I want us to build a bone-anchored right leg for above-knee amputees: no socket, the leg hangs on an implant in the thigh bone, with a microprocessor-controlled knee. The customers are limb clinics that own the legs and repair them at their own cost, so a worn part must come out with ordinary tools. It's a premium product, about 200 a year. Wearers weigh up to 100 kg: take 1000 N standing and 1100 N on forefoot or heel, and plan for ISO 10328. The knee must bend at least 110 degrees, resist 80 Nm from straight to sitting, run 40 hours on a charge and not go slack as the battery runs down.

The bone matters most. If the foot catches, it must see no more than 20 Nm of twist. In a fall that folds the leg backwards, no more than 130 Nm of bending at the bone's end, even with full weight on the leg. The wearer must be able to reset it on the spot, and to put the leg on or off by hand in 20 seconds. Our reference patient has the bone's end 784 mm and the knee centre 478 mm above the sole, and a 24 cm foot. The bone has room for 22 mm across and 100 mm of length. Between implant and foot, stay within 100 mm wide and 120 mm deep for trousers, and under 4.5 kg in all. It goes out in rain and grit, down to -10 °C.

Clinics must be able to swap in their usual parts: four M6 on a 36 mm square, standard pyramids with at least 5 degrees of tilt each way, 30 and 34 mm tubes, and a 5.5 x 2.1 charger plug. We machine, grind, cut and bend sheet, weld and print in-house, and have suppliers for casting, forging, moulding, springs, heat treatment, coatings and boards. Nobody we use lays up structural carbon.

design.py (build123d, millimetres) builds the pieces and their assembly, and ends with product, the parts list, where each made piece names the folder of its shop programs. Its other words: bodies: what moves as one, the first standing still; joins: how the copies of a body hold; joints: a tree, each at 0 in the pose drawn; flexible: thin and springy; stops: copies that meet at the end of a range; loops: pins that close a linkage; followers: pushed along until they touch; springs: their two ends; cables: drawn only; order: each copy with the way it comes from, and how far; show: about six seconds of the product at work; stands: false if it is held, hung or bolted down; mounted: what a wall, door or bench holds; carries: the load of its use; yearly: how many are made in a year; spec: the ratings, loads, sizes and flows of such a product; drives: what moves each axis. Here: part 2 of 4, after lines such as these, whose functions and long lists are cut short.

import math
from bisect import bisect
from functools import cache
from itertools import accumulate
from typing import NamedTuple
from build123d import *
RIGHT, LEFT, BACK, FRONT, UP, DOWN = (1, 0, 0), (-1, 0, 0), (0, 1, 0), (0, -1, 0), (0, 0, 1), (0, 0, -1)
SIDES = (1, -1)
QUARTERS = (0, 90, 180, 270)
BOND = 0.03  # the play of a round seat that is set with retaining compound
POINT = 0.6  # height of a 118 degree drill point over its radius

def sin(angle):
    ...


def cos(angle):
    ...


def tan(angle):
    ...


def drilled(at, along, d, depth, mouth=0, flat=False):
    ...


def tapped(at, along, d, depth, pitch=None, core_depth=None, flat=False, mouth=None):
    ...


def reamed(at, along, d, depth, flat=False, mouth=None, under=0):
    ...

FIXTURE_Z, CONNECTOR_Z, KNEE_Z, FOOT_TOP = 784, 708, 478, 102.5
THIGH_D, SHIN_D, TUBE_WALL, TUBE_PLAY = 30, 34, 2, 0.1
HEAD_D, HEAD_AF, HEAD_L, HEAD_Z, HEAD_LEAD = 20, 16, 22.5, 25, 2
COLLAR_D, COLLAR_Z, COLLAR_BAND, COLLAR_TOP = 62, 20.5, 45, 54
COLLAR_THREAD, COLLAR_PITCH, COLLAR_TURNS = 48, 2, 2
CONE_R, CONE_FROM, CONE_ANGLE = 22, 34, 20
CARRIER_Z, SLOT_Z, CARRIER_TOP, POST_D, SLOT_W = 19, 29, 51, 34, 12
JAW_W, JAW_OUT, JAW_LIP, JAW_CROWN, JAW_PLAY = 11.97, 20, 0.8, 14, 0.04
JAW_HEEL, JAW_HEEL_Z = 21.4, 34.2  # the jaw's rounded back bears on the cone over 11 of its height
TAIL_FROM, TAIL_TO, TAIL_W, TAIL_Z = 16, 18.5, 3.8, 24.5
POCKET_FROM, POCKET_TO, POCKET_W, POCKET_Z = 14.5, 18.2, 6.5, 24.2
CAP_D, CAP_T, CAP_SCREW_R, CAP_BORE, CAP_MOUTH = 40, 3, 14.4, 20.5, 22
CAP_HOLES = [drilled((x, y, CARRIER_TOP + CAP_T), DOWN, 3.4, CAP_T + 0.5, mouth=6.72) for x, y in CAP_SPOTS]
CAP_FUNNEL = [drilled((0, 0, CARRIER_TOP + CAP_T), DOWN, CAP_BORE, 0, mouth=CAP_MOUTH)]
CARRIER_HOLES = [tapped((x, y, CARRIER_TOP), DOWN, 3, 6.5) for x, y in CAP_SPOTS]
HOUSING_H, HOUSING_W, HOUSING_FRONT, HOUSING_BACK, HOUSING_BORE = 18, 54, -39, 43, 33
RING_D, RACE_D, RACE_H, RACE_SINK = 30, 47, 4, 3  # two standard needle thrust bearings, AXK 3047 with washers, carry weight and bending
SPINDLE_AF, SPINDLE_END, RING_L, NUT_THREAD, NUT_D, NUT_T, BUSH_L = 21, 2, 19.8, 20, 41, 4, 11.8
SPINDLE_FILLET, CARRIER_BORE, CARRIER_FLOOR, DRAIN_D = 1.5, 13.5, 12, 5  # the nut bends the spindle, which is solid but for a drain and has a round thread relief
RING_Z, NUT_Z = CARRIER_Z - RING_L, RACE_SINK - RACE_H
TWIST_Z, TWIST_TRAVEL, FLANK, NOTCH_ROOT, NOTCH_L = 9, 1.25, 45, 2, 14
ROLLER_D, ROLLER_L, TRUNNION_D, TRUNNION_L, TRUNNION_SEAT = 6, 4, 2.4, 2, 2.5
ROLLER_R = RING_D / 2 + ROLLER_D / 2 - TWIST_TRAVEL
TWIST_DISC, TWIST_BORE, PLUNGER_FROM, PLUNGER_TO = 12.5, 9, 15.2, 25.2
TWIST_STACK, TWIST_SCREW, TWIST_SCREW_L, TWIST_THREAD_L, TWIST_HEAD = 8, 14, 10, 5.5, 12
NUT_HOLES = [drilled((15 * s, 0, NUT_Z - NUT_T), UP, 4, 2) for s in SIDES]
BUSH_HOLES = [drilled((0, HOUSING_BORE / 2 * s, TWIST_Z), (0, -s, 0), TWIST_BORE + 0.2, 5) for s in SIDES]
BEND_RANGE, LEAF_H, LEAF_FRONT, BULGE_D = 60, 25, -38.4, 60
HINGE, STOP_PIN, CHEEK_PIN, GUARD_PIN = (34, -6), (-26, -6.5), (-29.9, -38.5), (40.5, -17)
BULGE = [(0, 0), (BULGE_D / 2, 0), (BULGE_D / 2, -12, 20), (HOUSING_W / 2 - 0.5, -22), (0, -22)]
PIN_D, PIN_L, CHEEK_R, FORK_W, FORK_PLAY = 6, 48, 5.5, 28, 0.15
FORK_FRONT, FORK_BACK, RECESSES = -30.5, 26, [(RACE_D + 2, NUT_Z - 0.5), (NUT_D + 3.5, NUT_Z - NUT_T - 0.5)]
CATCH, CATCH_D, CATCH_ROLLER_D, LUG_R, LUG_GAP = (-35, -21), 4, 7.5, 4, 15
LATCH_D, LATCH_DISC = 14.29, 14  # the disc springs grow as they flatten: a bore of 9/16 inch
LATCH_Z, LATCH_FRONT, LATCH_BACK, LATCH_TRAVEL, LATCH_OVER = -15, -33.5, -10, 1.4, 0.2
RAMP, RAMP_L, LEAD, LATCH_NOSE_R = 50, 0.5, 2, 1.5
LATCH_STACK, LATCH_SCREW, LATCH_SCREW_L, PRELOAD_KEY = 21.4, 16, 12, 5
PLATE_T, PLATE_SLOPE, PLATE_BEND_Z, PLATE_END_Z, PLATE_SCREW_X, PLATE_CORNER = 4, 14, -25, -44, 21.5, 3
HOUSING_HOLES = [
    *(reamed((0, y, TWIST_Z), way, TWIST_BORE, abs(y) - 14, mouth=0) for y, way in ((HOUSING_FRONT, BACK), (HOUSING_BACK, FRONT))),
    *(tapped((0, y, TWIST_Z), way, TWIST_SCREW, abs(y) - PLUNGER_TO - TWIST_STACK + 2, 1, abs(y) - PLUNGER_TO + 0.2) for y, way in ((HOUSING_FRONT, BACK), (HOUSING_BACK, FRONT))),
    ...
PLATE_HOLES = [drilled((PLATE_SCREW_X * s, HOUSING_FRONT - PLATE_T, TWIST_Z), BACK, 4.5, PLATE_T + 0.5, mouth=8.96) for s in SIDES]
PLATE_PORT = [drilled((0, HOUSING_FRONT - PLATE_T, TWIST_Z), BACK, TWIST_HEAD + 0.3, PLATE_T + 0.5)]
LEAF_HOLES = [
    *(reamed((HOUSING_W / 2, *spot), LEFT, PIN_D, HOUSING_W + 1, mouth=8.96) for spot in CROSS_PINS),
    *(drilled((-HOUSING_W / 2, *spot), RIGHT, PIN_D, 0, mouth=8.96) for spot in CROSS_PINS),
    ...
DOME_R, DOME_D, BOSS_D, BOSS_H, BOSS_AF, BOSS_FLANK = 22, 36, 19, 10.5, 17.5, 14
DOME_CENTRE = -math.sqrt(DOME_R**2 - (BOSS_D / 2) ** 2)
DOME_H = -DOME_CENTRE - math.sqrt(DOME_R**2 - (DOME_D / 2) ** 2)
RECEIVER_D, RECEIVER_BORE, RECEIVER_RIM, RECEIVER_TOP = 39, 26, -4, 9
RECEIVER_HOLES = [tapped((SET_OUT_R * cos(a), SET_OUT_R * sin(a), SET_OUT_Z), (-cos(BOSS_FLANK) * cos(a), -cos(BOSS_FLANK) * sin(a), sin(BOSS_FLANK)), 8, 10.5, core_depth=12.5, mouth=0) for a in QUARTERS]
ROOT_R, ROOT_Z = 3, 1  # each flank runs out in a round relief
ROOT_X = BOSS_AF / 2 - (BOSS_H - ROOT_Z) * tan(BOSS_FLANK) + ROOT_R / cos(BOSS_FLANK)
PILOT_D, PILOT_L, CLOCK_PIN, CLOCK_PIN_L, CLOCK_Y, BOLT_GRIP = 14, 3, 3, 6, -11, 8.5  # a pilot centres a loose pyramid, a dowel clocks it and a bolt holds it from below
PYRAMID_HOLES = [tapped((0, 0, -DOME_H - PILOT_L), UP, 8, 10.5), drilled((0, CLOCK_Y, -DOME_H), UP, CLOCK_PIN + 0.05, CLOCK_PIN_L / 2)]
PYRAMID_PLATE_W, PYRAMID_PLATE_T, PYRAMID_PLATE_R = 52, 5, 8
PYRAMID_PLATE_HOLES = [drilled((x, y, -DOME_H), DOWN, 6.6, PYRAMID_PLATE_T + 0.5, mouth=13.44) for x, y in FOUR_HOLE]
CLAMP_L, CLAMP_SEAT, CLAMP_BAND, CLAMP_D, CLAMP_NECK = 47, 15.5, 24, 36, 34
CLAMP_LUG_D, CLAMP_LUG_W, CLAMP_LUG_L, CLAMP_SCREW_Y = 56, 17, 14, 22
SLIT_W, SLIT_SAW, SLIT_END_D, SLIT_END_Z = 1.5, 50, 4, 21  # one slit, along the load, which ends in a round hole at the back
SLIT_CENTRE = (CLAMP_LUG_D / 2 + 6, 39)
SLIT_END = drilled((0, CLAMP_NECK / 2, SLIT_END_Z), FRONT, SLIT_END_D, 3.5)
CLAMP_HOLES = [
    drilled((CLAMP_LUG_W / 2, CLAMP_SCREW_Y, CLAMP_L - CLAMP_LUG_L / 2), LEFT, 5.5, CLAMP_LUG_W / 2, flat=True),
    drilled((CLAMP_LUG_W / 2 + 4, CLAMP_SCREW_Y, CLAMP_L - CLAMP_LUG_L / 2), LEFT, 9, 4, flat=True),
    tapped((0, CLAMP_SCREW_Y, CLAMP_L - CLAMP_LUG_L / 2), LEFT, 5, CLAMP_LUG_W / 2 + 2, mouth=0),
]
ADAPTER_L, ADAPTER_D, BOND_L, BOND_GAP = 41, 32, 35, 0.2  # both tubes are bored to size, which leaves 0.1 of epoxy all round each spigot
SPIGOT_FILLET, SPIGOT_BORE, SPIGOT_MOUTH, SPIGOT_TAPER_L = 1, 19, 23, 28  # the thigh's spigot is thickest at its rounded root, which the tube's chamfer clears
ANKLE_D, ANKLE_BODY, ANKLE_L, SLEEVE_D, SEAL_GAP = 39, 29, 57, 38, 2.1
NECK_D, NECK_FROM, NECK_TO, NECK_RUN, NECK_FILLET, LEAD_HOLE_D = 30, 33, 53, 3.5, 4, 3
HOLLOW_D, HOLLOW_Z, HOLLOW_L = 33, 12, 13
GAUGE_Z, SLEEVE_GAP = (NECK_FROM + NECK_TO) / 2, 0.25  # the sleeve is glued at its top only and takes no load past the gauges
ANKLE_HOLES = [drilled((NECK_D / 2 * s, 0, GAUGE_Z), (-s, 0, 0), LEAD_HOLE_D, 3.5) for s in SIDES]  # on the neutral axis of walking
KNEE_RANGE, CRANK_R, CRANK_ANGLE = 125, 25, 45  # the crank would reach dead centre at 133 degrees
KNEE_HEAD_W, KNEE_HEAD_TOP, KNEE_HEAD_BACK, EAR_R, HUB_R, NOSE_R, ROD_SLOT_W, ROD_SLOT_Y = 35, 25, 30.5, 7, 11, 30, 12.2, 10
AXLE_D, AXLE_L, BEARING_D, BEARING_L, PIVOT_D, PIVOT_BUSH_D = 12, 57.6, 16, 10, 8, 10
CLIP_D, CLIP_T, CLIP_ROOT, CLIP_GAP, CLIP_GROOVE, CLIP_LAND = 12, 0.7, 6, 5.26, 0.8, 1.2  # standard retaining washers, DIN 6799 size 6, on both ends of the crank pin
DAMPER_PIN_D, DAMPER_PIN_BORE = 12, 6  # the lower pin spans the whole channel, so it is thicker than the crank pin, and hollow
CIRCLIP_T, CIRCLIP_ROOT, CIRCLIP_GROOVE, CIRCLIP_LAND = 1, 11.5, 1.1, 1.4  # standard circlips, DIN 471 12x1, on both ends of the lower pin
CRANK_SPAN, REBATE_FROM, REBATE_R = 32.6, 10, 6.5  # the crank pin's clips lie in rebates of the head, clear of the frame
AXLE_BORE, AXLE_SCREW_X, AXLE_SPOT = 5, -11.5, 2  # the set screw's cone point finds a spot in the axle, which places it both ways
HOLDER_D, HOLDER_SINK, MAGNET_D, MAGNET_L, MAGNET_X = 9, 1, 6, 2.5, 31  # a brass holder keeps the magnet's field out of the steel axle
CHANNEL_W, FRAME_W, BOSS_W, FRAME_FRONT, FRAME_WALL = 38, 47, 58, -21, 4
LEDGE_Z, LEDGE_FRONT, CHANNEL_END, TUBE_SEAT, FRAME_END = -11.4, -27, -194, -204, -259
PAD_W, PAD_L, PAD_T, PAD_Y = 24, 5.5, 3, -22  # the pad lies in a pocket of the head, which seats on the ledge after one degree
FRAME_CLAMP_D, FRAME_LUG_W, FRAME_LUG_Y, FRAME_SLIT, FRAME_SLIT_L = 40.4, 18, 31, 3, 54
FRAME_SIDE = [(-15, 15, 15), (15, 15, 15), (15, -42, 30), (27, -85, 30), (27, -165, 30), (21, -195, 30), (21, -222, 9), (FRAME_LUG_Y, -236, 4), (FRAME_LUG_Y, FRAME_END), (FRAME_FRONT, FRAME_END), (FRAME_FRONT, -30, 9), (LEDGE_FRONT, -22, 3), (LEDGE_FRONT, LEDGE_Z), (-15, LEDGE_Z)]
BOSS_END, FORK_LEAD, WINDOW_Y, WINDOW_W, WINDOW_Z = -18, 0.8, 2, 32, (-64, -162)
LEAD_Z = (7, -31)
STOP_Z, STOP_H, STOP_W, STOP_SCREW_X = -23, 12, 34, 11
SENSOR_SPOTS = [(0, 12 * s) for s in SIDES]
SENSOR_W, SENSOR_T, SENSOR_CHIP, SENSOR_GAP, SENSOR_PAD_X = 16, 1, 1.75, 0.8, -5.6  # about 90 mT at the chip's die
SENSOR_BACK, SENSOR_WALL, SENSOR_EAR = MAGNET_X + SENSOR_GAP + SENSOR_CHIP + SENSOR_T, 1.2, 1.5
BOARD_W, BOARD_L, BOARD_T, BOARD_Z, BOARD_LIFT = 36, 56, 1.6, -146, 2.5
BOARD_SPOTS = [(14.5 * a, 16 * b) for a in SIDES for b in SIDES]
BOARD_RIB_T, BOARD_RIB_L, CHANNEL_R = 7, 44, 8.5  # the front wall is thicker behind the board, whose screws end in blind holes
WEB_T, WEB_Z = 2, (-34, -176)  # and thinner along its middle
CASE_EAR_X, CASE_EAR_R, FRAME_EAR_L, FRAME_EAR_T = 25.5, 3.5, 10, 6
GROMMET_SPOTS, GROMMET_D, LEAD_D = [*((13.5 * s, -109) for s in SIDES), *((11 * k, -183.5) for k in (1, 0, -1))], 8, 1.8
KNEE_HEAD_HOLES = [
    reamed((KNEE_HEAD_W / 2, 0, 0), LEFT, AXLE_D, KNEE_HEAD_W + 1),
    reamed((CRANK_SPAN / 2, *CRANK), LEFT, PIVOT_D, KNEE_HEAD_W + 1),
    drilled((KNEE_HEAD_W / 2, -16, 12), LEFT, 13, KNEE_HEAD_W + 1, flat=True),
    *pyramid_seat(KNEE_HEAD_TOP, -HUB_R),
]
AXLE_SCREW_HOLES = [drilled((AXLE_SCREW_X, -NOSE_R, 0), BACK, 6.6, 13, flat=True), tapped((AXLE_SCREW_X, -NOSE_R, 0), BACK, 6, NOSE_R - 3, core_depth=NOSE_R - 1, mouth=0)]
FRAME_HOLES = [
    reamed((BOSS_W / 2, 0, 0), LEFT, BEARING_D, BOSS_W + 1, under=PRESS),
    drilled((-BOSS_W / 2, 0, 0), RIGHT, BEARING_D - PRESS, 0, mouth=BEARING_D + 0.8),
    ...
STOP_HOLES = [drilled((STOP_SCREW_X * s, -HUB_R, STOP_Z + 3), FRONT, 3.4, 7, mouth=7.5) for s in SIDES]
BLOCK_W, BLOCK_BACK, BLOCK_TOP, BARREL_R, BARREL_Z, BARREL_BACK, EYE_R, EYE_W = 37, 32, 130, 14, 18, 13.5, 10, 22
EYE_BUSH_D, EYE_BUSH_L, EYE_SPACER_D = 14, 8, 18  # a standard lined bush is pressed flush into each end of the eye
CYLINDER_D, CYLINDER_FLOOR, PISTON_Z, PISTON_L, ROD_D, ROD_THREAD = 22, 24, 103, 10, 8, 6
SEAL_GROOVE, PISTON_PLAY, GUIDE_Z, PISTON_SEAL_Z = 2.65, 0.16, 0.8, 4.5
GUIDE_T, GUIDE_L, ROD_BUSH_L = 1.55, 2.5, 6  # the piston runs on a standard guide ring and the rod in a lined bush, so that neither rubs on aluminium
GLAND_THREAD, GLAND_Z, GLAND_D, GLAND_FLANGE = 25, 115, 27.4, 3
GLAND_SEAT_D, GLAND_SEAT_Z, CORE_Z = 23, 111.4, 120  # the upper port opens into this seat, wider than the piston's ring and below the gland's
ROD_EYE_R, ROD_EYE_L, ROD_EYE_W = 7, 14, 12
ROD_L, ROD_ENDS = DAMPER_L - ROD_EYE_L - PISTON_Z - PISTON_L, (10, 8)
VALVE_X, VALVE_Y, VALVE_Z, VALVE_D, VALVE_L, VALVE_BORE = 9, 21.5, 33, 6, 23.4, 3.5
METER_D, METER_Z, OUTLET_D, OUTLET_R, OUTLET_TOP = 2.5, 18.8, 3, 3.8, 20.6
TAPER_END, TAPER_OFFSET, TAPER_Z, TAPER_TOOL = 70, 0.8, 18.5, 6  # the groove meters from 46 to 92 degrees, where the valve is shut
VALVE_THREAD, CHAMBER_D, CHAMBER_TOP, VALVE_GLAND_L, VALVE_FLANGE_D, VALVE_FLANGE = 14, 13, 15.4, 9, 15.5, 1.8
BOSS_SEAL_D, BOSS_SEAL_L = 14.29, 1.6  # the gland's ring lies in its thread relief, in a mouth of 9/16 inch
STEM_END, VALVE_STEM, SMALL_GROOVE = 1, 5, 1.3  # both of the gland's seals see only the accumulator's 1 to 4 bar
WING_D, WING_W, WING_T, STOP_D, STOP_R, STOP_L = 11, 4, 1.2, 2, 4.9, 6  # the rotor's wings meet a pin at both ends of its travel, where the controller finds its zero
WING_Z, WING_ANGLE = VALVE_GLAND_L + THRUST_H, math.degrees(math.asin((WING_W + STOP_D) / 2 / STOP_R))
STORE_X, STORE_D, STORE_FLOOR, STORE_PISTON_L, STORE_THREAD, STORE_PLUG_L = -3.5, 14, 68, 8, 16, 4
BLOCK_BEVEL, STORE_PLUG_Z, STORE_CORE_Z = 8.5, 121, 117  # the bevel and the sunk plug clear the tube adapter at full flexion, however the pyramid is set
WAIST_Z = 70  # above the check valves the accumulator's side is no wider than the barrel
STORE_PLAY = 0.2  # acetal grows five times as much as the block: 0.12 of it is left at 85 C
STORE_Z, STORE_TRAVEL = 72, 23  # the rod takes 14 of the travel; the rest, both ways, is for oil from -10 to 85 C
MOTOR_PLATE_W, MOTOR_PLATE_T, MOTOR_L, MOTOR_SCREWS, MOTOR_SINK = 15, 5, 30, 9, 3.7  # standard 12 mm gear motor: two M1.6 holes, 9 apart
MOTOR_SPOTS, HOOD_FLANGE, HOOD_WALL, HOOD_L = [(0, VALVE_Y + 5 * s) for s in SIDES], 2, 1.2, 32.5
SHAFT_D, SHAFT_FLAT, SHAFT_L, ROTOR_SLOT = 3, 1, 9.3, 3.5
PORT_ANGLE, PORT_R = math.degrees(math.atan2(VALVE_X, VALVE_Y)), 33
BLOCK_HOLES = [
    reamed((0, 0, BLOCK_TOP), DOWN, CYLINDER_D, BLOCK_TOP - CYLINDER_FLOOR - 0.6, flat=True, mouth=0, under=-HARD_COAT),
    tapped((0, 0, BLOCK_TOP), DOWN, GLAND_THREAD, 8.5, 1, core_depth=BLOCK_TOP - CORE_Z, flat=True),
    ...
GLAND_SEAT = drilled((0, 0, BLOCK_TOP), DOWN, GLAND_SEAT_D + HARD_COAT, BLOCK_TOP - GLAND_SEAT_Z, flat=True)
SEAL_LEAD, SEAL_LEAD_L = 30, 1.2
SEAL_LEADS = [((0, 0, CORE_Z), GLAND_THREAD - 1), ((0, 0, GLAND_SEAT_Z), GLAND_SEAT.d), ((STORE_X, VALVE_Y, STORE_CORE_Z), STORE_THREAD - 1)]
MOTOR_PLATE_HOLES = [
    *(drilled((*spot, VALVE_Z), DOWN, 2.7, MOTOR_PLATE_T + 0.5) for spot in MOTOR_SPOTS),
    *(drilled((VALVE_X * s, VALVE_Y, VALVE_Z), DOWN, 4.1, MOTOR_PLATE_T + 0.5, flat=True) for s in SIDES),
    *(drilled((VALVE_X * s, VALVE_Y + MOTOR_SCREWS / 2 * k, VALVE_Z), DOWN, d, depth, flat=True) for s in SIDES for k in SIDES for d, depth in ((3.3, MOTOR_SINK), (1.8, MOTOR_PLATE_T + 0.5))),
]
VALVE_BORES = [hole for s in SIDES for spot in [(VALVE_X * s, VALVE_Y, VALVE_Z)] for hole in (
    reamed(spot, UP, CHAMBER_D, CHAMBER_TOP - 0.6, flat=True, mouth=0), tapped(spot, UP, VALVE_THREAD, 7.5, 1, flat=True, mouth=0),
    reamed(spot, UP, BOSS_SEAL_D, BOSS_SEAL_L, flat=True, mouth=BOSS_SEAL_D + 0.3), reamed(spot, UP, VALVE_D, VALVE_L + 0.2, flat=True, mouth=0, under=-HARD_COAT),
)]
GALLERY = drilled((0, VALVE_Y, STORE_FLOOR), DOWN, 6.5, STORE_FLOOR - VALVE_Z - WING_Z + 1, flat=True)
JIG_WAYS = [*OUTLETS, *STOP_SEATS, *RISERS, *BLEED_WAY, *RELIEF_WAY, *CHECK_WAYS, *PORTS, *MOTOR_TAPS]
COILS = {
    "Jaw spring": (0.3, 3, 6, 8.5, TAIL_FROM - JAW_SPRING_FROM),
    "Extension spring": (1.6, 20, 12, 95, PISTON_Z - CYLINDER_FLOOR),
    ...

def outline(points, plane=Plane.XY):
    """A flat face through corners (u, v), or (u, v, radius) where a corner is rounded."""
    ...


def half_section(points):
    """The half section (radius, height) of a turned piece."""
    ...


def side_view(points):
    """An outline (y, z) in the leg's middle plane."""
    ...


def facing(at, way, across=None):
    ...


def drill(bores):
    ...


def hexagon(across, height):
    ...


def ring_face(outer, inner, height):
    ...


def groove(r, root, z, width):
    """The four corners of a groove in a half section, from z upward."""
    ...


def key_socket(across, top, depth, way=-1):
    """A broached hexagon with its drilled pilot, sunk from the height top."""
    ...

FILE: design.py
def carrier_section():
    r, spindle, nut, end, room, drain = COLLAR_THREAD / 2, 12, NUT_THREAD / 2, NUT_Z - NUT_T, CARRIER_BORE / 2, DRAIN_D / 2
    bore, cone = HEAD_D / 2 + 0.025, HEAD_Z + HEAD_LEAD - HEAD_D / 2  # the head's chamfer seats in a cone, which centres its end
    return half_section([
        (drain, end), (nut - 0.7, end), (nut, end + 0.7), (nut, NUT_Z), (nut - 0.8, NUT_Z + 0.8, 1), (nut - 0.8, SPINDLE_END, SPINDLE_FILLET), (spindle - 1, SPINDLE_END), (spindle, SPINDLE_END + 1),
        (spindle, CARRIER_Z), (r - 1.3, CARRIER_Z), (r, CARRIER_Z + 1.3), (r, SLOT_Z - 1.3), (r - 1.3, SLOT_Z), (POST_D / 2, SLOT_Z), (POST_D / 2, CARRIER_TOP),
        (bore + 0.5, CARRIER_TOP), (bore, CARRIER_TOP - 0.5), (bore, cone + bore), (room, cone + room), (room, CARRIER_FLOOR), (drain, CARRIER_FLOOR - (room - drain) * POINT),
    ])


def make_jaw_carrier():
    with BuildPart() as carrier:
        revolve(carrier_section(), Axis.Z)
        extrude(ring_face(RING_D, hexagon(SPINDLE_AF, NUT_Z), NUT_Z), CARRIER_Z - NUT_Z, mode=Mode.SUBTRACT)
        with BuildSketch(Plane.XY.offset(SLOT_Z)):
            Rectangle(COLLAR_THREAD, SLOT_W)
            Rectangle(SLOT_W, COLLAR_THREAD)
        extrude(amount=CARRIER_TOP - SLOT_Z, mode=Mode.SUBTRACT)
        with BuildSketch(Plane.XY.offset(POCKET_Z)):
            with PolarLocations((POCKET_FROM + POCKET_TO) / 2, 4):
                SlotCenterToCenter(POCKET_TO - POCKET_FROM, POCKET_W)
        extrude(amount=SLOT_Z - POCKET_Z, mode=Mode.SUBTRACT)
        drill(CARRIER_HOLES)
    return carrier.part


def make_jaw():
    face, top, lip = HEAD_AF / 2, CARRIER_TOP - JAW_PLAY, HEAD_Z + HEAD_L + 1
    wedge = Plane((CONE_R, 0, CONE_FROM), x_dir=(cos(CONE_ANGLE), 0, sin(CONE_ANGLE)), z_dir=(-sin(CONE_ANGLE), 0, cos(CONE_ANGLE)))
    with BuildPart() as jaw:
        extrude(half_section([
            (face, SLOT_Z), (JAW_OUT, SLOT_Z), (JAW_OUT, JAW_HEEL_Z, 3), (JAW_HEEL, JAW_HEEL_Z + JAW_HEEL - JAW_OUT), (JAW_HEEL, top),
            (face - JAW_LIP + 1, top), (face - JAW_LIP, top - 1), (face - JAW_LIP, lip + JAW_LIP), (face, lip, 3),
        ]), JAW_W / 2, both=True)
        with BuildSketch(wedge):
            Rectangle(JAW_CROWN, 2 * JAW_W)
            with Locations((-JAW_CROWN, 0)):
                Circle(JAW_CROWN, mode=Mode.SUBTRACT)
        extrude(amount=25, both=True, mode=Mode.SUBTRACT)
        with BuildSketch(Plane.XY.offset(TAIL_Z)):
            with Locations(((TAIL_FROM + TAIL_TO) / 2, 0)):
                Rectangle(TAIL_TO - TAIL_FROM, TAIL_W)
        extrude(amount=SLOT_Z - TAIL_Z)
    return jaw.part


def make_jaw_cap():
    with BuildPart() as cap:
        with BuildSketch(Plane.XY.offset(CARRIER_TOP)):
            Circle(CAP_D / 2)
            Circle(CAP_BORE / 2, mode=Mode.SUBTRACT)
        extrude(amount=CAP_T)
        drill(CAP_HOLES + CAP_FUNNEL)
    return cap.part


def ring_section():
    r, pilot = RING_D / 2 - 0.02, SPINDLE_AF / 2 + 0.125
    return half_section([(pilot, 0), (r - 0.5, 0), (r, 0.5), (r, RING_L - 0.5), (r - 0.5, RING_L), (pilot, RING_L)])


def make_twist_ring():
    apex = ROLLER_R - ROLLER_D / 2 / cos(FLANK)
    with BuildPart() as ring:
        revolve(ring_section(), Axis.Z)
        extrude(hexagon(SPINDLE_AF + 0.1, 0), RING_L, mode=Mode.SUBTRACT)
        for s in SIDES:
            extrude(outline([(0, apex * s, NOTCH_ROOT), (8 / tan(FLANK), (apex + 8) * s), (-8 / tan(FLANK), (apex + 8) * s)], Plane.XY.offset(RING_L)), -NOTCH_L, mode=Mode.SUBTRACT)
    return ring.part


def make_carrier_nut():
    r, thread = NUT_D / 2, NUT_THREAD / 2
    with BuildPart() as nut:
        revolve(half_section([(thread, NUT_Z - NUT_T), (r - 1, NUT_Z - NUT_T), (r, NUT_Z - NUT_T + 1), (r, NUT_Z), (thread, NUT_Z)]), Axis.Z)
        drill(NUT_HOLES)
    return nut.part


def make_twist_bush():
    r, bore, low, high = (HOUSING_BORE - BOND) / 2, RING_D / 2 + 0.01, TWIST_Z - BUSH_L / 2, TWIST_Z + BUSH_L / 2
    with BuildPart() as bush:
        revolve(half_section([(bore + 0.3, low), (r - 0.3, low), (r, low + 0.3), (r, high - 0.3), (r - 0.3, high), (bore + 0.3, high), (bore, high - 0.3), (bore, low + 0.3)]), Axis.Z)
        drill(BUSH_HOLES)
    return bush.part


def pin_section(d, start, end, edge):
    """A plain round with both ends chamfered."""
    return half_section([(0, start), (d / 2 - edge, start), (d / 2, start + edge), (d / 2, end - edge), (d / 2 - edge, end), (0, end)])


def plunger_section():
    return pin_section(TWIST_BORE - 0.04, 0, PLUNGER_TO - PLUNGER_FROM, 0.3)


def make_twist_plunger():
    centre = ROLLER_R - PLUNGER_FROM
    with BuildPart() as plunger:
        revolve(plunger_section(), Axis.Z)
        with BuildSketch(Plane.XZ):
            SlotOverall(2 * centre + TRUNNION_D, TRUNNION_SEAT, rotation=90)
        extrude(amount=TWIST_BORE, both=True, mode=Mode.SUBTRACT)
        Box(2 * TWIST_BORE, ROLLER_L + 0.2, 2 * centre + ROLLER_D + 0.6, mode=Mode.SUBTRACT)
    return plunger.part


def make_twist_roller():
    """It turns on its thin trunnions, so that friction hardly changes the release's torque."""
    r, trunnion, face, end = ROLLER_D / 2, TRUNNION_D / 2, ROLLER_L / 2, ROLLER_L / 2 + TRUNNION_L
    upper = [(r, face - 0.2), (r - 0.2, face), (trunnion, face), (trunnion, end - 0.2), (trunnion - 0.2, end), (0, end)]
    with BuildPart() as roller:
        revolve(half_section([*[(x, -z) for x, z in reversed(upper)], *upper]), Axis.Z)
    return roller.part


def make_twist_screw():
    r, head = TWIST_SCREW / 2, TWIST_HEAD / 2
    with BuildPart() as screw:
        revolve(half_section([(0, 0), (r - 0.6, 0), (r, 0.6), (r, TWIST_THREAD_L - 1), (head, TWIST_THREAD_L), (head, TWIST_SCREW_L - 0.5), (head - 0.5, TWIST_SCREW_L), (0, TWIST_SCREW_L)]), Axis.Z)
        key_socket(PRELOAD_KEY, TWIST_SCREW_L, 5)
    return screw.part


def make_latch_screw():
    with BuildPart() as screw:
        revolve(pin_section(LATCH_SCREW, 0, LATCH_SCREW_L, 1), Axis.Z)
        key_socket(PRELOAD_KEY, LATCH_SCREW_L, 5)
    return screw.part


def make_catch_roller():
    return sleeve(CATCH_ROLLER_D, CATCH_D + 0.06, LUG_GAP - 0.4, 0.3)


def make_connector_housing():
    knuckle = -HINGE[1] - 0.2
    with BuildPart() as housing:
        with BuildSketch() as plan:
            add(outline([(-HOUSING_W / 2, HOUSING_FRONT), (HOUSING_W / 2, HOUSING_FRONT), (HOUSING_W / 2, HOUSING_BACK, 3), (-HOUSING_W / 2, HOUSING_BACK, 3)]))
            Circle(COLLAR_D / 2)
            fillet([v for v in plan.vertices() if 1 < abs(v.Y) < COLLAR_D / 2], 9)
        extrude(amount=HOUSING_H)
        chamfer([e for e in housing.edges().group_by(Axis.Z)[-1] if e.center().Y > HOUSING_FRONT + 1], 1)
        extrude(side_view([(HINGE[0] - knuckle, 0), (HINGE[0] - knuckle, HINGE[1] - knuckle, knuckle), (HINGE[0] + knuckle, HINGE[1] - knuckle, knuckle), (HINGE[0] + knuckle, 0)]), FORK_W / 2, both=True)
        extrude(side_view([(CATCH[0] - LUG_R, 0), (CATCH[0] - LUG_R, CATCH[1] - LUG_R, LUG_R), (CATCH[0] + LUG_R, CATCH[1] - LUG_R, LUG_R), (CATCH[0] + LUG_R, 0)]), FORK_W / 2, both=True)
        with Locations((0, CATCH[0], 0)):
            Box(LUG_GAP, 4 * LUG_R, 30, align=(Align.CENTER, Align.CENTER, Align.MAX), mode=Mode.SUBTRACT)
        r, race = HOUSING_BORE / 2, RACE_D / 2 + 0.2
        lower = [(0, 0), (race + 0.5, 0), (race, 0.5), (race, RACE_SINK), (r + 0.5, RACE_SINK), (r, RACE_SINK + 0.5)]
        revolve(half_section([*lower, *[(x, HOUSING_H - z) for x, z in reversed(lower)]]), Axis.Z, mode=Mode.SUBTRACT)
        drill(HOUSING_HOLES)
    return housing.part


def make_front_plate():
    back, front = HOUSING_FRONT, HOUSING_FRONT - PLATE_T
    end = (back + (PLATE_BEND_Z - PLATE_END_Z - 1) * tan(PLATE_SLOPE), PLATE_END_Z + 1)
    with BuildPart() as plate:
        extrude(side_view([
            (back, HOUSING_H - 1), (back, PLATE_BEND_Z, 6), end, (end[0] - PLATE_T * cos(PLATE_SLOPE), end[1] - PLATE_T * sin(PLATE_SLOPE)),
            (front, PLATE_BEND_Z - PLATE_T * tan(PLATE_SLOPE / 2), 6 + PLATE_T), (front, HOUSING_H - 1),
        ]), HOUSING_W / 2, both=True)
        across_sheet = [e for e in plate.edges() if abs(e.length - PLATE_T) < 0.01]
        fillet([e for e in across_sheet if abs(e.center().Z - PLATE_BEND_Z) > 10], PLATE_CORNER)
        drill(PLATE_HOLES + PLATE_PORT)
    return plate.part


def make_connector_leaf():
    half, fork = HOUSING_W / 2, FORK_W / 2 + FORK_PLAY
    heel_y = HINGE[0] - HINGE[1] * tan(BEND_RANGE / 2)  # the sloping back meets the housing at the end of the fold
    cheek_y = lambda z, s: CHEEK_PIN[0] + (CHEEK_PIN[1] - z) * tan(PLATE_SLOPE) + s * CHEEK_R / cos(PLATE_SLOPE)
    foot = [(CHEEK_PIN[0] + CHEEK_R * (sin(PLATE_SLOPE) + s * cos(PLATE_SLOPE)), CHEEK_PIN[1] - CHEEK_R * (cos(PLATE_SLOPE) - s * sin(PLATE_SLOPE)), CHEEK_R) for s in SIDES]
    knee_z = CHEEK_PIN[1] + (cheek_y(CHEEK_PIN[1], -1) - LEAF_FRONT) / tan(PLATE_SLOPE)
    with BuildPart() as leaf:
        extrude(side_view([
            (LEAF_FRONT, 0), (heel_y, 0, -HINGE[1]), (heel_y + 20 / tan(BEND_RANGE), -20, 4), (38, -LEAF_H, 6), (cheek_y(-LEAF_H, 1), -LEAF_H), *foot, (LEAF_FRONT, knee_z, 6),
        ]), half, both=True)
        revolve(half_section(BULGE), Axis.Z)
        extrude(side_view([(-45, 5), (FORK_FRONT, 5), (FORK_FRONT, -LEAF_H), (-15, -LEAF_H), (-15, -50), (-45, -50)]), fork, both=True, mode=Mode.SUBTRACT)
        extrude(side_view([(FORK_BACK, 5), (55, 5), (55, -30), (FORK_BACK, -30)]), fork, both=True, mode=Mode.SUBTRACT)
        for d, floor in RECESSES:
            with BuildSketch():
                Circle(d / 2)
            extrude(amount=floor, mode=Mode.SUBTRACT)
        drill(LEAF_HOLES)
    return leaf.part


def latch_nose():
    """The side view (y, z) of what is milled off the plunger's nose: a lead-in above, the ramp below."""
    touch = (CATCH[0] + CATCH_ROLLER_D / 2 * sin(RAMP), CATCH[1] + CATCH_ROLLER_D / 2 * cos(RAMP))
    run = RAMP_L + LATCH_NOSE_R * tan((90 - RAMP + LEAD) / 2)
    tip = (touch[0] - run * cos(RAMP), touch[1] + run * sin(RAMP))
    return [(tip[0] + 10 * cos(RAMP), tip[1] - 10 * sin(RAMP)), (*tip, LATCH_NOSE_R), (tip[0] + 11 * tan(LEAD), tip[1] + 11)]


def latch_section():
    return pin_section(LATCH_D - 0.07, LATCH_FRONT, LATCH_BACK, 0.5)


def make_latch_plunger():
    nose, flat = latch_nose(), STOP_PIN[1] - PIN_D / 2 - 0.1
    with BuildPart() as plunger:
        revolve(facing((0, 0, LATCH_Z), BACK, RIGHT) * latch_section(), Axis((0, 0, LATCH_Z), BACK))
        extrude(side_view([*nose, (-40, nose[2][1]), (-40, nose[0][1])]), LATCH_D, both=True, mode=Mode.SUBTRACT)
        with BuildSketch(Plane.YZ):
            with Locations((STOP_PIN[0] - LATCH_TRAVEL / 2 + LATCH_OVER, flat + PIN_D / 2)):
                SlotCenterToCenter(LATCH_TRAVEL, PIN_D)
        extrude(amount=LATCH_D, both=True, mode=Mode.SUBTRACT)
    return plunger.part


def make_cross_pin():
    with BuildPart() as pin:
        revolve(pin_section(PIN_D - 0.04, -PIN_L / 2, PIN_L / 2, 0.3), Axis.Z)
        drill(pin_holes())
    return pin.part


def pin_holes():
    return [tapped((0, 0, PIN_L / 2 * s), (0, 0, -s), 4, 6.5, mouth=0) for s in SIDES]


# ---- Pyramids, receivers and tubes
def dome_height(r):
    return DOME_CENTRE + math.sqrt(DOME_R**2 - r * r)


def dome_arc(r0, r1):
    """Three corners that give the dome's arc from radius r0 to r1."""
    a0, a1 = (math.degrees(math.asin(r / DOME_R)) for r in (r0, r1))
    far = DOME_R / cos((a1 - a0) / 2)
    return [(r0, dome_height(r0)), (far * sin((a0 + a1) / 2), DOME_CENTRE + far * cos((a0 + a1) / 2), DOME_R), (r1, dome_height(r1))]


def pyramid_top():
    return [*dome_arc(DOME_D / 2, BOSS_D / 2), (BOSS_D / 2, BOSS_H - 0.6), (BOSS_D / 2 - 0.6, BOSS_H), (0, BOSS_H)]


def cut_flanks():
    slant = Plane((ROOT_X, 0, ROOT_Z), x_dir=(cos(BOSS_FLANK), 0, -sin(BOSS_FLANK)), z_dir=FRONT)
    relief = outline([(-ROOT_R, 2 * BOSS_H), (-ROOT_R, -ROOT_R, ROOT_R), (ROOT_R, -ROOT_R, ROOT_R), (ROOT_R, 2 * BOSS_H)], slant)
    for a in QUARTERS:
        extrude(Rot(0, 0, a) * relief, BOSS_D, both=True, mode=Mode.SUBTRACT)


def pyramid_section():
    r, end = PILOT_D / 2 - 0.02, -DOME_H - PILOT_L
    return half_section([(0, end), (r - 0.5, end), (r, end + 0.5), (r, -DOME_H), *pyramid_top()])


def make_pyramid():
    with BuildPart() as pyramid:
        revolve(pyramid_section(), Axis.Z)
        cut_flanks()
        drill(PYRAMID_HOLES)
    return pyramid.part

def make_pyramid_plate():
    with BuildPart() as plate:
        with BuildSketch(Plane.XY.offset(-DOME_H)):
            RectangleRounded(PYRAMID_PLATE_W, PYRAMID_PLATE_W, PYRAMID_PLATE_R)
        extrude(amount=-PYRAMID_PLATE_T)
        revolve(half_section([(0, -DOME_H), *pyramid_top()]), Axis.Z)
        cut_flanks()
        drill(PYRAMID_PLATE_HOLES)
    return plate.part


def receiver(r):
    """The half section of a receiver from inside its dome seat round to the top of its ring of radius r."""
    return [*dome_arc(RECEIVER_BORE / 2, math.sqrt(DOME_R**2 - (RECEIVER_RIM - DOME_CENTRE) ** 2)), (r - 2, RECEIVER_RIM), (r - 1.1, RECEIVER_RIM + 0.9), (r, RECEIVER_TOP - 1)]


def clamp_section(lug=()):
    r, bore = CLAMP_D / 2, (THIGH_D + TUBE_PLAY) / 2
    return half_section([
        *receiver(RECEIVER_D / 2), (CLAMP_NECK / 2, RECEIVER_TOP + 2), (CLAMP_NECK / 2, CLAMP_BAND), (r, CLAMP_BAND + 1), *(lug or [(r, CLAMP_L)]),
        (bore + 0.5, CLAMP_L), (bore, CLAMP_L - 0.5), (bore, CLAMP_SEAT), (RECEIVER_BORE / 2, CLAMP_SEAT),
    ])


def make_tube_clamp():
    r, lug_z = CLAMP_D / 2, CLAMP_L - CLAMP_LUG_L
    with BuildPart() as clamp:
        revolve(clamp_section(), Axis.Z)
        with BuildSketch(Plane.XY.offset(lug_z)) as lug:
            Circle(r)
            Rectangle(CLAMP_LUG_W, CLAMP_LUG_D / 2 + 2, align=(Align.CENTER, Align.MIN))
            fillet([v for v in lug.vertices() if 1 < v.Y < r], 2.6)
            Circle(CLAMP_LUG_D / 2, mode=Mode.INTERSECT)
            Circle(r - 1, mode=Mode.SUBTRACT)
        extrude(amount=CLAMP_LUG_L)
        drill([*RECEIVER_HOLES, *CLAMP_HOLES, SLIT_END])
        with BuildSketch(Plane.YZ):
            with Locations((SLIT_CENTRE[0], SLIT_CENTRE[1] + SLIT_SAW / 2)):
                SlotCenterToCenter(SLIT_SAW, SLIT_SAW, rotation=90)
        extrude(amount=SLIT_W / 2, both=True, mode=Mode.SUBTRACT)
    return clamp.part


def make_tube_adapter():
    r, spigot, top = ADAPTER_D / 2, THIGH_D / 2 - TUBE_WALL - BOND_GAP / 2, ADAPTER_L + BOND_L
    with BuildPart() as adapter:
        revolve(half_section([
            *receiver(RECEIVER_D / 2), (r, RECEIVER_TOP + 2, 2), (r, ADAPTER_L - 0.6), (r - 0.6, ADAPTER_L), (spigot, ADAPTER_L, SPIGOT_FILLET), (spigot, top - 0.6), (spigot - 0.6, top),
            (SPIGOT_MOUTH / 2, top), (SPIGOT_BORE / 2, top - SPIGOT_TAPER_L), (SPIGOT_BORE / 2, ADAPTER_L - 4), (RECEIVER_BORE / 2, ADAPTER_L - 4 - (RECEIVER_BORE - SPIGOT_BORE) / 2),
        ]), Axis.Z)
        drill(RECEIVER_HOLES)
    return adapter.part


def make_ankle_adapter():
    r, land, spigot, top = ANKLE_D / 2, SHIN_D / 2 - BOND_GAP / 2, SHIN_D / 2 - TUBE_WALL - BOND_GAP / 2, ANKLE_L + BOND_L
    free, neck = SHIN_D / 2 - SLEEVE_GAP, NECK_D / 2
    with BuildPart() as adapter:
        revolve(half_section([
            *receiver(RECEIVER_D / 2 + 0.3), (r - 0.5, RECEIVER_TOP + 0.5), (r, ANKLE_BODY - 3), (r, ANKLE_BODY - 0.6), (r - 0.6, ANKLE_BODY), (free, ANKLE_BODY), (free, NECK_FROM),
            (neck, NECK_FROM + NECK_RUN, NECK_FILLET), (neck, NECK_TO - NECK_RUN, NECK_FILLET), (land, NECK_TO), (land, ANKLE_L), (spigot, ANKLE_L), (spigot, top - 0.6), (spigot - 0.6, top), (RECEIVER_BORE / 2, top),
            *groove(RECEIVER_BORE / 2, HOLLOW_D / 2, HOLLOW_Z, HOLLOW_L)[::-1],
        ]), Axis.Z)
        drill([*RECEIVER_HOLES, *ANKLE_HOLES])
    return adapter.part


def sleeve(outer, inner, length, edge=0.4, mouth=None):
    a, b, mouth = outer / 2, inner / 2, mouth or edge
    with BuildPart() as tube:
        revolve(half_section([(b + mouth, 0), (a - edge, 0), (a, edge), (a, length - edge), (a - edge, length), (b + edge, length), (b, length - edge), (b, mouth)]), Axis.Z)
    return tube.part


def make_sensor_sleeve():
    return sleeve(SLEEVE_D, SHIN_D, ANKLE_L - ANKLE_BODY - SEAL_GAP, 0.3)


UPPER_ROOT, KNEE_ROOT, ANKLE_ROOT = CONNECTOR_Z - LEAF_H - PYRAMID_PLATE_T - DOME_H, KNEE_Z + KNEE_HEAD_TOP + DOME_H, FOOT_TOP + DOME_H


def make_thigh_tube():
    return sleeve(THIGH_D, THIGH_D - 2 * TUBE_WALL, UPPER_ROOT - CLAMP_SEAT - KNEE_ROOT - ADAPTER_L, mouth=SPIGOT_FILLET)


def make_shin_tube():
    return sleeve(SHIN_D, SHIN_D - 2 * TUBE_WALL, KNEE_Z + TUBE_SEAT - ANKLE_ROOT - ANKLE_L)


# ---- Knee
def pad_plan(play, height):
    return outline([(a * (PAD_W / 2 + play), PAD_Y + b * (PAD_L / 2 + play), 2.1 + play) for a, b in ((1, 1), (-1, 1), (-1, -1), (1, -1))], Plane.XY.offset(height))


def clip_rebate(x):
    far = KNEE_HEAD_BACK + 2 * REBATE_R
    return outline([(REBATE_FROM, REBATE_FROM, REBATE_R), (far, REBATE_FROM), (far, far), (REBATE_FROM, far)], Plane.YZ.offset(x))


def make_knee_head():
    ny, nz, back = -cos(KNEE_RANGE), -sin(KNEE_RANGE), KNEE_HEAD_BACK  # the face that meets the flexion stop
    with BuildPart() as head:
        with BuildSketch(Plane.YZ):
            add(outline([(-NOSE_R - 1, KNEE_HEAD_TOP), (-NOSE_R - 1, -HUB_R), (HUB_R * (1 + nz) / ny, -HUB_R, HUB_R), (back, (HUB_R - ny * back) / nz, EAR_R), (back, KNEE_HEAD_TOP, EAR_R)]))
            with BuildSketch(mode=Mode.SUBTRACT):
                Rectangle(2 * NOSE_R, 3 * NOSE_R, align=(Align.MAX, Align.CENTER))
                Circle(NOSE_R, mode=Mode.SUBTRACT)
        extrude(amount=KNEE_HEAD_W / 2, both=True)
        with Locations((0, ROD_SLOT_Y, 0)):
            Box(ROD_SLOT_W, 30, 60, align=(Align.CENTER, Align.MIN, Align.CENTER), mode=Mode.SUBTRACT)
        for s in SIDES:
            extrude(clip_rebate(CRANK_SPAN / 2 * s), KNEE_HEAD_W * s, mode=Mode.SUBTRACT)
        extrude(pad_plan(0.5, LEDGE_Z), PAD_T, mode=Mode.SUBTRACT)
        drill(KNEE_HEAD_HOLES + AXLE_SCREW_HOLES)
    return head.part


def make_knee_axle():
    """Ground to h5, as the drawn cups ask."""
    r, end, seat, bore = AXLE_D / 2 - 0.002, AXLE_L / 2, HOLDER_D / 2, AXLE_BORE / 2
    with BuildPart() as axle:
        revolve(half_section([(bore, -end), (r - 0.5, -end), (r, 0.5 - end), (r, end - 0.5), (r - 0.5, end), (seat, end), (seat, end - HOLDER_SINK), (bore, end - HOLDER_SINK)]), Axis.Z)
        with Locations(facing((0, -AXLE_D / 2, AXLE_SCREW_X), BACK)):
            Cone(AXLE_SPOT, 0, AXLE_SPOT, align=(Align.CENTER, Align.CENTER, Align.MIN), mode=Mode.SUBTRACT)
    return axle.part


def make_magnet_holder():
    r, seat, start = (HOLDER_D - BOND) / 2, MAGNET_D / 2 + 0.05, AXLE_L / 2 - HOLDER_SINK
    with BuildPart() as holder:
        revolve(half_section([(0, start), (r - 0.3, start), (r, start + 0.3), (r, MAGNET_X), (seat, MAGNET_X), (seat, MAGNET_X - MAGNET_L), (0, MAGNET_X - MAGNET_L)]), Axis.Z)
    return holder.part


def pivot_pin(d, span, root, width, land, bore=0):
    """Ground to f7, as the PTFE-lined bushes ask, with a groove for a clip on each side of span."""
    r, end = d / 2 - 0.01, span / 2 + width + land
    mouth = [(bore / 2 + 0.5, end), (bore / 2, end - 0.5)] if bore else [(0, end)]
    upper = [*groove(r, root / 2, span / 2, width), (r, end - 0.5), (r - 0.5, end), *mouth]
    with BuildPart() as pin:
        revolve(half_section([*[(x, -z) for x, z in reversed(upper)], *upper]), Axis.Z)
    return pin.part


def make_crank_pin():
    return pivot_pin(PIVOT_D, CRANK_SPAN, CLIP_ROOT, CLIP_GROOVE, CLIP_LAND)


def make_damper_pin():
    return pivot_pin(DAMPER_PIN_D, FRAME_W, CIRCLIP_ROOT, CIRCLIP_GROOVE, CIRCLIP_LAND, DAMPER_PIN_BORE)


def channel_plan(wall, top, bottom):
    """A stretch of the damper's channel, on the floor that leaves so thick a front wall."""
    corners = [(CHANNEL_W / 2 * s, z, CHANNEL_R) for s, z in ((-1, top), (-1, bottom), (1, bottom), (1, top))]
    return outline(corners, Plane.XZ.offset(-FRAME_FRONT - wall))


def channel_floors():
    """Each stretch of the channel as (front wall, top, bottom): the whole length, then above and below the board's ribs."""
    return [(BOARD_RIB_T, 30, CHANNEL_END), (FRAME_WALL, 30, BOARD_Z + BOARD_RIB_L / 2), (FRAME_WALL, BOARD_Z - BOARD_RIB_L / 2, CHANNEL_END)]


def frame_ear():
    """The side view of the ears for the board case's middle screws."""
    return side_view([(FRAME_FRONT + y, BOARD_Z + FRAME_EAR_L / 2 * s) for y, s in ((0, 1), (0, -1), (FRAME_EAR_T, -1), (FRAME_EAR_T, 1))])


def make_knee_frame():
    with BuildPart() as frame:
        extrude(side_view(FRAME_SIDE), BOSS_W / 2, both=True)
        for s in SIDES:
            extrude(Pos(FRAME_W / 2 * s, 0, 0) * side_view([(-40, BOSS_END), (-40, FRAME_END), (40, FRAME_END), (40, BOSS_END)]), BOSS_W * s, mode=Mode.SUBTRACT)
        extrude(frame_ear(), BOSS_W / 2, both=True)
        for sizes in channel_floors():
            extrude(channel_plan(*sizes), -60, mode=Mode.SUBTRACT)
        with BuildSketch(Plane.XZ.offset(-FRAME_FRONT - WEB_T)):
            with Locations((0, sum(WEB_Z) / 2)):
                SlotOverall(WEB_Z[0] - WEB_Z[1], 2 * CHANNEL_R, rotation=90)
        extrude(amount=-BOARD_RIB_T, mode=Mode.SUBTRACT)
        with BuildSketch(Plane.XZ.offset(-FRAME_SIDE[1][0])):
            with Locations((0, sum(LEAD_Z) / 2)):
                RectangleRounded(CHANNEL_W + 2 * FORK_LEAD, LEAD_Z[0] - LEAD_Z[1] + 2 * FORK_LEAD + 1, FORK_LEAD + 0.5)
        extrude(amount=FORK_LEAD + 0.2, taper=45, mode=Mode.SUBTRACT)
        with BuildSketch(Plane.YZ):
            with Locations((WINDOW_Y, sum(WINDOW_Z) / 2)):
                SlotOverall(WINDOW_Z[0] - WINDOW_Z[1], WINDOW_W, rotation=90)
        extrude(amount=BOSS_W, both=True, mode=Mode.SUBTRACT)
        with BuildSketch(Plane.XY.offset(FRAME_END), mode=Mode.PRIVATE) as clamp:
            Circle(FRAME_CLAMP_D / 2 - 0.2)
            Rectangle(FRAME_LUG_W, FRAME_LUG_Y + 10, align=(Align.CENTER, Align.MIN))
            fillet([v for v in clamp.vertices() if 1 < v.Y < FRAME_CLAMP_D / 2], 8.5)
        extrude(ring_face(2 * BOSS_W, clamp.sketch.face(), FRAME_END), TUBE_SEAT - FRAME_END, mode=Mode.SUBTRACT)
        r = (SHIN_D + TUBE_PLAY) / 2
        revolve(half_section([(0, FRAME_END), (r + 0.6, FRAME_END), (r, FRAME_END + 0.6), (r, TUBE_SEAT), (12.5, TUBE_SEAT), (12.5, CHANNEL_END + 6), (0, CHANNEL_END + 6)]), Axis.Z, mode=Mode.SUBTRACT)
        with BuildSketch(Plane.XZ.offset(-r + 1)):
            with Locations((0, FRAME_END)):
                SlotOverall(2 * FRAME_SLIT_L, FRAME_SLIT, rotation=90)
        extrude(amount=-20, mode=Mode.SUBTRACT)
        drill(FRAME_HOLES)
    return frame.part


def make_flexion_stop():
    with BuildPart() as stop:
        with BuildSketch(Plane.XZ.offset(HUB_R)):
            with Locations((0, STOP_Z + 1.5)):
                RectangleRounded(STOP_W, STOP_H + 1, 2)
        extrude(amount=-FRAME_FRONT - FRAME_WALL - HUB_R)
        drill(STOP_HOLES)
    return stop.part


def make_extension_pad():
    with BuildPart() as pad:
        extrude(pad_plan(0, 0), PAD_T)
    return pad.part


# ---- Damper
def make_damper_block():
    half = BLOCK_W / 2
    corner = lambda y: (PORT_R - y * cos(PORT_ANGLE)) / sin(PORT_ANGLE)
    shoulder = (PORT_R - half * sin(PORT_ANGLE)) / cos(PORT_ANGLE)
    right = [(BARREL_R, -BARREL_R, BARREL_R), (BARREL_R, 6, 10), (half, BARREL_BACK), (half, shoulder), (corner(BLOCK_BACK), BLOCK_BACK)]
    plan = outline([*right, *[(-p[0], *p[1:]) for p in reversed(right)]], Plane.XY.offset(BARREL_Z))
    with BuildPart() as block:
        extrude(side_view([(-EYE_R, BARREL_Z), (-EYE_R, -EYE_R, EYE_R), (EYE_R, -EYE_R, EYE_R), (EYE_R, BARREL_Z)]), EYE_W / 2, both=True)
        extrude(plan, -BARREL_Z - EYE_R, mode=Mode.INTERSECT)
        extrude(plan, BLOCK_TOP - BARREL_Z)
        with Locations((0, BARREL_BACK, VALVE_Z)):
            Box(2 * BLOCK_W, BLOCK_BACK, VALVE_Z, align=(Align.CENTER, Align.MIN, Align.MAX), mode=Mode.SUBTRACT)
        with Locations((-BARREL_R, 0, WAIST_Z)):
            Box(BLOCK_W, 2 * BLOCK_BACK, BLOCK_TOP, align=(Align.MAX, Align.CENTER, Align.MIN), mode=Mode.SUBTRACT)
        extrude(side_view([(BLOCK_BACK - BLOCK_BEVEL, BLOCK_TOP), (BLOCK_BACK, BLOCK_TOP - BLOCK_BEVEL), (BLOCK_BACK, BLOCK_TOP)]), half, both=True, mode=Mode.SUBTRACT)
        drill([*BLOCK_HOLES, GLAND_SEAT, GALLERY, *VALVE_BORES, *JIG_WAYS])
        for start, d in SEAL_LEADS:
            with Locations(facing(start, DOWN)):
                Cone(d / 2, d / 2 - SEAL_LEAD_L * tan(SEAL_LEAD), SEAL_LEAD_L, align=(Align.CENTER, Align.CENTER, Align.MIN), mode=Mode.SUBTRACT)
    return block.part


def make_eye_spacer():
    return sleeve(EYE_SPACER_D, DAMPER_PIN_D + 0.1, (CHANNEL_W - EYE_W) / 2 - 0.15, 0.3)


def make_piston():
    r = (CYLINDER_D - PISTON_PLAY) / 2
    with BuildPart() as piston:
        revolve(half_section([
            (ROD_THREAD / 2, 0), (r - 0.3, 0), (r, 0.3), *groove(r, CYLINDER_D / 2 - GUIDE_T, GUIDE_Z, SEAL_GROOVE), *groove(r, 9.3, PISTON_SEAL_Z, SEAL_GROOVE),
            (r, PISTON_L - 0.5), (r - 0.5, PISTON_L), (ROD_THREAD / 2, PISTON_L),
        ]), Axis.Z)
    return piston.part


def make_piston_rod():
    r, thread, low, high = ROD_D / 2 - 0.02, ROD_THREAD / 2, -ROD_ENDS[0], ROD_L + ROD_ENDS[1]
    with BuildPart() as rod:
        revolve(half_section([
            (0, low), (thread - 0.6, low), (thread, low + 0.6), (thread, -2), (2.3, -2), (2.3, 0), (r, 0), (r, ROD_L - 1), (r - 0.3, ROD_L), (2.3, ROD_L), (2.3, ROD_L + 2), (thread, ROD_L + 2),
            (thread, high - 0.6), (thread - 0.6, high), (0, high),
        ]), Axis.Z)
    return rod.part


def rod_eye_holes():
    return [reamed((ROD_EYE_W / 2, 0, 0), LEFT, PIVOT_BUSH_D, ROD_EYE_W + 1), tapped((0, 0, -ROD_EYE_L), UP, ROD_THREAD, ROD_EYE_L - 2, mouth=0)]


def make_rod_eye():
    with BuildPart() as eye:
        with BuildSketch(Plane.YZ) as side:
            Circle(ROD_EYE_R)
            Rectangle(10, ROD_EYE_L, align=(Align.CENTER, Align.MAX))
            fillet([v for v in side.vertices() if -ROD_EYE_R < v.Y < -1], 4)
        extrude(amount=ROD_EYE_W / 2, both=True)
        drill(rod_eye_holes())
    return eye.part


GLAND_L = BLOCK_TOP - GLAND_Z
GLAND_SEAL_Z, GLAND_SEALS, GLAND_BORE = 1.2, (ROD_BUSH_L + 2, GLAND_L - 2), ROD_D + 0.1
SPANNER_HOLE = 3.1  # all glands take an adjustable pin spanner with 3 mm pins


def gland_holes():
    return [drilled((9.5 * s, 0, GLAND_L + GLAND_FLANGE), DOWN, SPANNER_HOLE, 2.5) for s in SIDES]


def make_gland():
    r, thread, bore, flange, top = GLAND_SEAT_D / 2 - 0.03, GLAND_THREAD / 2, GLAND_BORE / 2, GLAND_D / 2, GLAND_L + GLAND_FLANGE
    with BuildPart() as gland:
        revolve(half_section([
            (bore, ROD_BUSH_L), (PIVOT_BUSH_D / 2, ROD_BUSH_L), (PIVOT_BUSH_D / 2, 0.4), (PIVOT_BUSH_D / 2 + 0.4, 0),
            (r - 0.4, 0), (r, 0.4), *groove(r, 9.8, GLAND_SEAL_Z, SEAL_GROOVE), (r, GLAND_L - 7), (thread, GLAND_L - 6), (thread, GLAND_L - 2), (thread - 0.7, GLAND_L - 2), (thread - 0.7, GLAND_L),
            (flange, GLAND_L), (flange, top - 1), (flange - 1, top), (bore, top), *groove(bore, 5.7, GLAND_SEALS[1], SEAL_GROOVE)[::-1], *groove(bore, 5.7, GLAND_SEALS[0], SEAL_GROOVE)[::-1],
        ]), Axis.Z)
        drill(gland_holes())
    return gland.part


def rotor_holes():
    return [drilled((0, VALVE_D / 2 * s, METER_Z), (0, -s, 0), METER_D, VALVE_D / 2 - 0.5) for s in SIDES]


def rotor_section():
    r, stem, wing, bore, floor = VALVE_D / 2 - 0.01, VALVE_STEM / 2 - 0.015, WING_D / 2, VALVE_BORE / 2, METER_Z - METER_D / 2
    return half_section([
        (0, STEM_END), (stem - 0.3, STEM_END), (stem, STEM_END + 0.5), (stem, WING_Z), (wing, WING_Z), (wing, WING_Z + WING_T), (r, WING_Z + WING_T),
        (r, VALVE_L - 0.3), (r - 0.3, VALVE_L), (bore, VALVE_L), (bore, floor), (0, floor - bore * POINT),
    ])


def taper_centre():
    """A metering groove's root is an arc of the rotor's own radius about this point."""
    return Vector(TAPER_OFFSET * cos(TAPER_END), -TAPER_OFFSET * sin(TAPER_END))


def make_valve_rotor():
    r = VALVE_D / 2
    with BuildPart() as rotor:
        revolve(rotor_section(), Axis.Z)
        with BuildSketch(Plane.XY.offset(WING_Z)):
            Circle(WING_D)
            Rectangle(2 * WING_D, WING_W, rotation=WING_ANGLE, mode=Mode.SUBTRACT)
            Circle(r + 0.3, mode=Mode.SUBTRACT)
        extrude(amount=WING_T, mode=Mode.SUBTRACT)
        drill(rotor_holes())
        vee = Pos(taper_centre()) * Solid.revolve(half_section([(r, TAPER_Z), (r + 1, TAPER_Z), (r + 1, TAPER_Z + 1)]), 90, Axis.Z)
        add([vee, Rot(0, 0, 180) * vee], mode=Mode.SUBTRACT)
        with Locations((0, (SHAFT_FLAT - SHAFT_D / 2) / 2, STEM_END)):
            Box(2 * VALVE_D, SHAFT_FLAT + SHAFT_D / 2 + 0.03, 2 * ROTOR_SLOT, mode=Mode.SUBTRACT)
    return rotor.part


def valve_gland_holes():
    """Four, so that the spanner needs only short swings beside the barrel; their flat floors stay clear of the seal."""
    return [drilled((4.75 * cos(a), 4.75 * sin(a), -VALVE_FLANGE), UP, SPANNER_HOLE, 1.3, flat=True) for a in QUARTERS]


def make_valve_gland():
    r, thread, flange, bore, top = CHAMBER_D / 2 - 0.03, VALVE_THREAD / 2, VALVE_FLANGE_D / 2, VALVE_STEM / 2 + 0.015, VALVE_GLAND_L
    with BuildPart() as gland:
        revolve(half_section([
            (bore, -VALVE_FLANGE), (flange - 0.4, -VALVE_FLANGE), (flange, 0.4 - VALVE_FLANGE), (flange, 0), (thread - 0.7, 0), (thread - 0.7, BOSS_SEAL_L), (thread, BOSS_SEAL_L), (thread, 5.5), (r, 6),
            (r, top - 0.3), (r - 0.3, top), (3.37, top), (3.37, top - SMALL_GROOVE), (bore, top - SMALL_GROOVE),
        ]), Axis.Z)
        drill(valve_gland_holes())
    return gland.part


def make_motor_plate():
    """It carries only the motors, and is centred by the glands' flanges."""
    with BuildPart() as plate:
        with BuildSketch(Plane.XY.offset(VALVE_Z)):
            with Locations((0, VALVE_Y)):
                SlotCenterToCenter(2 * VALVE_X, MOTOR_PLATE_W)
        extrude(amount=-MOTOR_PLATE_T)
        with BuildSketch(Plane.XY.offset(VALVE_Z)):
            with Locations(*[(VALVE_X * s, VALVE_Y) for s in SIDES]):
                Circle(VALVE_FLANGE_D / 2 + 0.05)
        extrude(amount=-VALVE_FLANGE - 0.2, mode=Mode.SUBTRACT)
        drill(MOTOR_PLATE_HOLES)
    return plate.part


def make_motor_hood():
    """A cup over each motor keeps rain and grit out; its lead leaves downward through a slot that passes the plug."""
    top, cups = Plane.XY.offset(VALVE_Z - MOTOR_PLATE_T), [(VALVE_X * s, VALVE_Y) for s in SIDES]
    with BuildPart() as hood:
        with BuildSketch(top):
            with Locations((0, VALVE_Y)):
                Rectangle(2 * VALVE_X, MOTOR_PLATE_W)
            with Locations(*MOTOR_SPOTS):
                Circle(1.35, mode=Mode.SUBTRACT)
        extrude(amount=-HOOD_FLANGE)
        with BuildSketch(top):
            with Locations(*cups):
                RectangleRounded(10.6 + 2 * HOOD_WALL, MOTOR_PLATE_W, 1 + HOOD_WALL)
        extrude(amount=-HOOD_L)
        with BuildSketch(top):
            with Locations(*cups):
                RectangleRounded(10.6, MOTOR_PLATE_W - 2 * HOOD_WALL, 1)
        extrude(amount=HOOD_WALL - HOOD_L, mode=Mode.SUBTRACT)
        with BuildSketch(top):
            with Locations(*cups):
                RectangleRounded(3.4, 8, 0.5)
        extrude(amount=-HOOD_L, mode=Mode.SUBTRACT)
    return hood.part


def make_accumulator_piston():
    r = (STORE_D - STORE_PLAY) / 2
    with BuildPart() as piston:
        revolve(half_section([(0, 0), (r - 0.1, 0), (r, 0.3), *groove(r, 5.3, (STORE_PISTON_L - SEAL_GROOVE) / 2, SEAL_GROOVE), (r, STORE_PISTON_L - 0.4), (r - 0.4, STORE_PISTON_L), (0, STORE_PISTON_L)]), Axis.Z)
    return piston.part


def make_accumulator_plug():
    r, stem = STORE_THREAD / 2, STORE_TRAVEL - COILS["Accumulator spring"][4]
    with BuildPart() as plug:
        revolve(half_section([(1.5, stem), (3.5, stem), (4, stem + 0.5), (4, 0), (r - 0.7, 0), (r, 0.7), (r, STORE_PLUG_L - 0.7), (r - 0.7, STORE_PLUG_L), (1.5, STORE_PLUG_L)]), Axis.Z)
        key_socket(5, STORE_PLUG_L, 4)
    return plug.part


def coil(name):
    wire, outer, _, _, fitted = COILS[name]
    return ring(outer, outer - 2 * wire, fitted)


def make_jaw_spring():
    return coil("Jaw spring")


def make_extension_spring():
    return coil("Extension spring")


def make_accumulator_spring():
    return coil("Accumulator spring")


def make_check_spring():
    return coil("Check spring")


def make_relief_spring():
    return coil("Relief spring")


# ---- Electronics
def make_main_board():
    with BuildPart() as board:
        with BuildSketch():
            RectangleRounded(BOARD_W, BOARD_L, 2)
            with Locations(*BOARD_SPOTS):
                Circle(1.35, mode=Mode.SUBTRACT)
        extrude(amount=BOARD_T)
    return board.part


def make_angle_board():
    with BuildPart() as board:
        with BuildSketch():
            RectangleRounded(SENSOR_W, SENSOR_W, 2)
        extrude(amount=SENSOR_T)
    return board.part

def make_sensor_cap():
    """It holds the angle board over the axle's end, and goes on the frame with sealant on its rim and round the lead."""
    room, high = SENSOR_W + 0.4, SENSOR_BACK - BOSS_W / 2
    with BuildPart() as cap:
        with BuildSketch():
            RectangleRounded(room + 2 * SENSOR_WALL, room + 2 * SENSOR_WALL, 2 + SENSOR_WALL)
        extrude(amount=high + SENSOR_WALL)
        with BuildSketch():
            SlotCenterToCenter(math.dist(*SENSOR_SPOTS), 6, rotation=90)
            with Locations(*SENSOR_SPOTS):
                Circle(1.1, mode=Mode.SUBTRACT)
        extrude(amount=SENSOR_EAR)
        with BuildSketch():
            RectangleRounded(room, room, 2)
        extrude(amount=high, mode=Mode.SUBTRACT)
        with BuildSketch(Plane.YZ):
            SlotCenterToCenter(2 * (high - SENSOR_T - LEAD_D), LEAD_D + 0.2, rotation=90)
        extrude(amount=room, mode=Mode.SUBTRACT)
    return cap.part
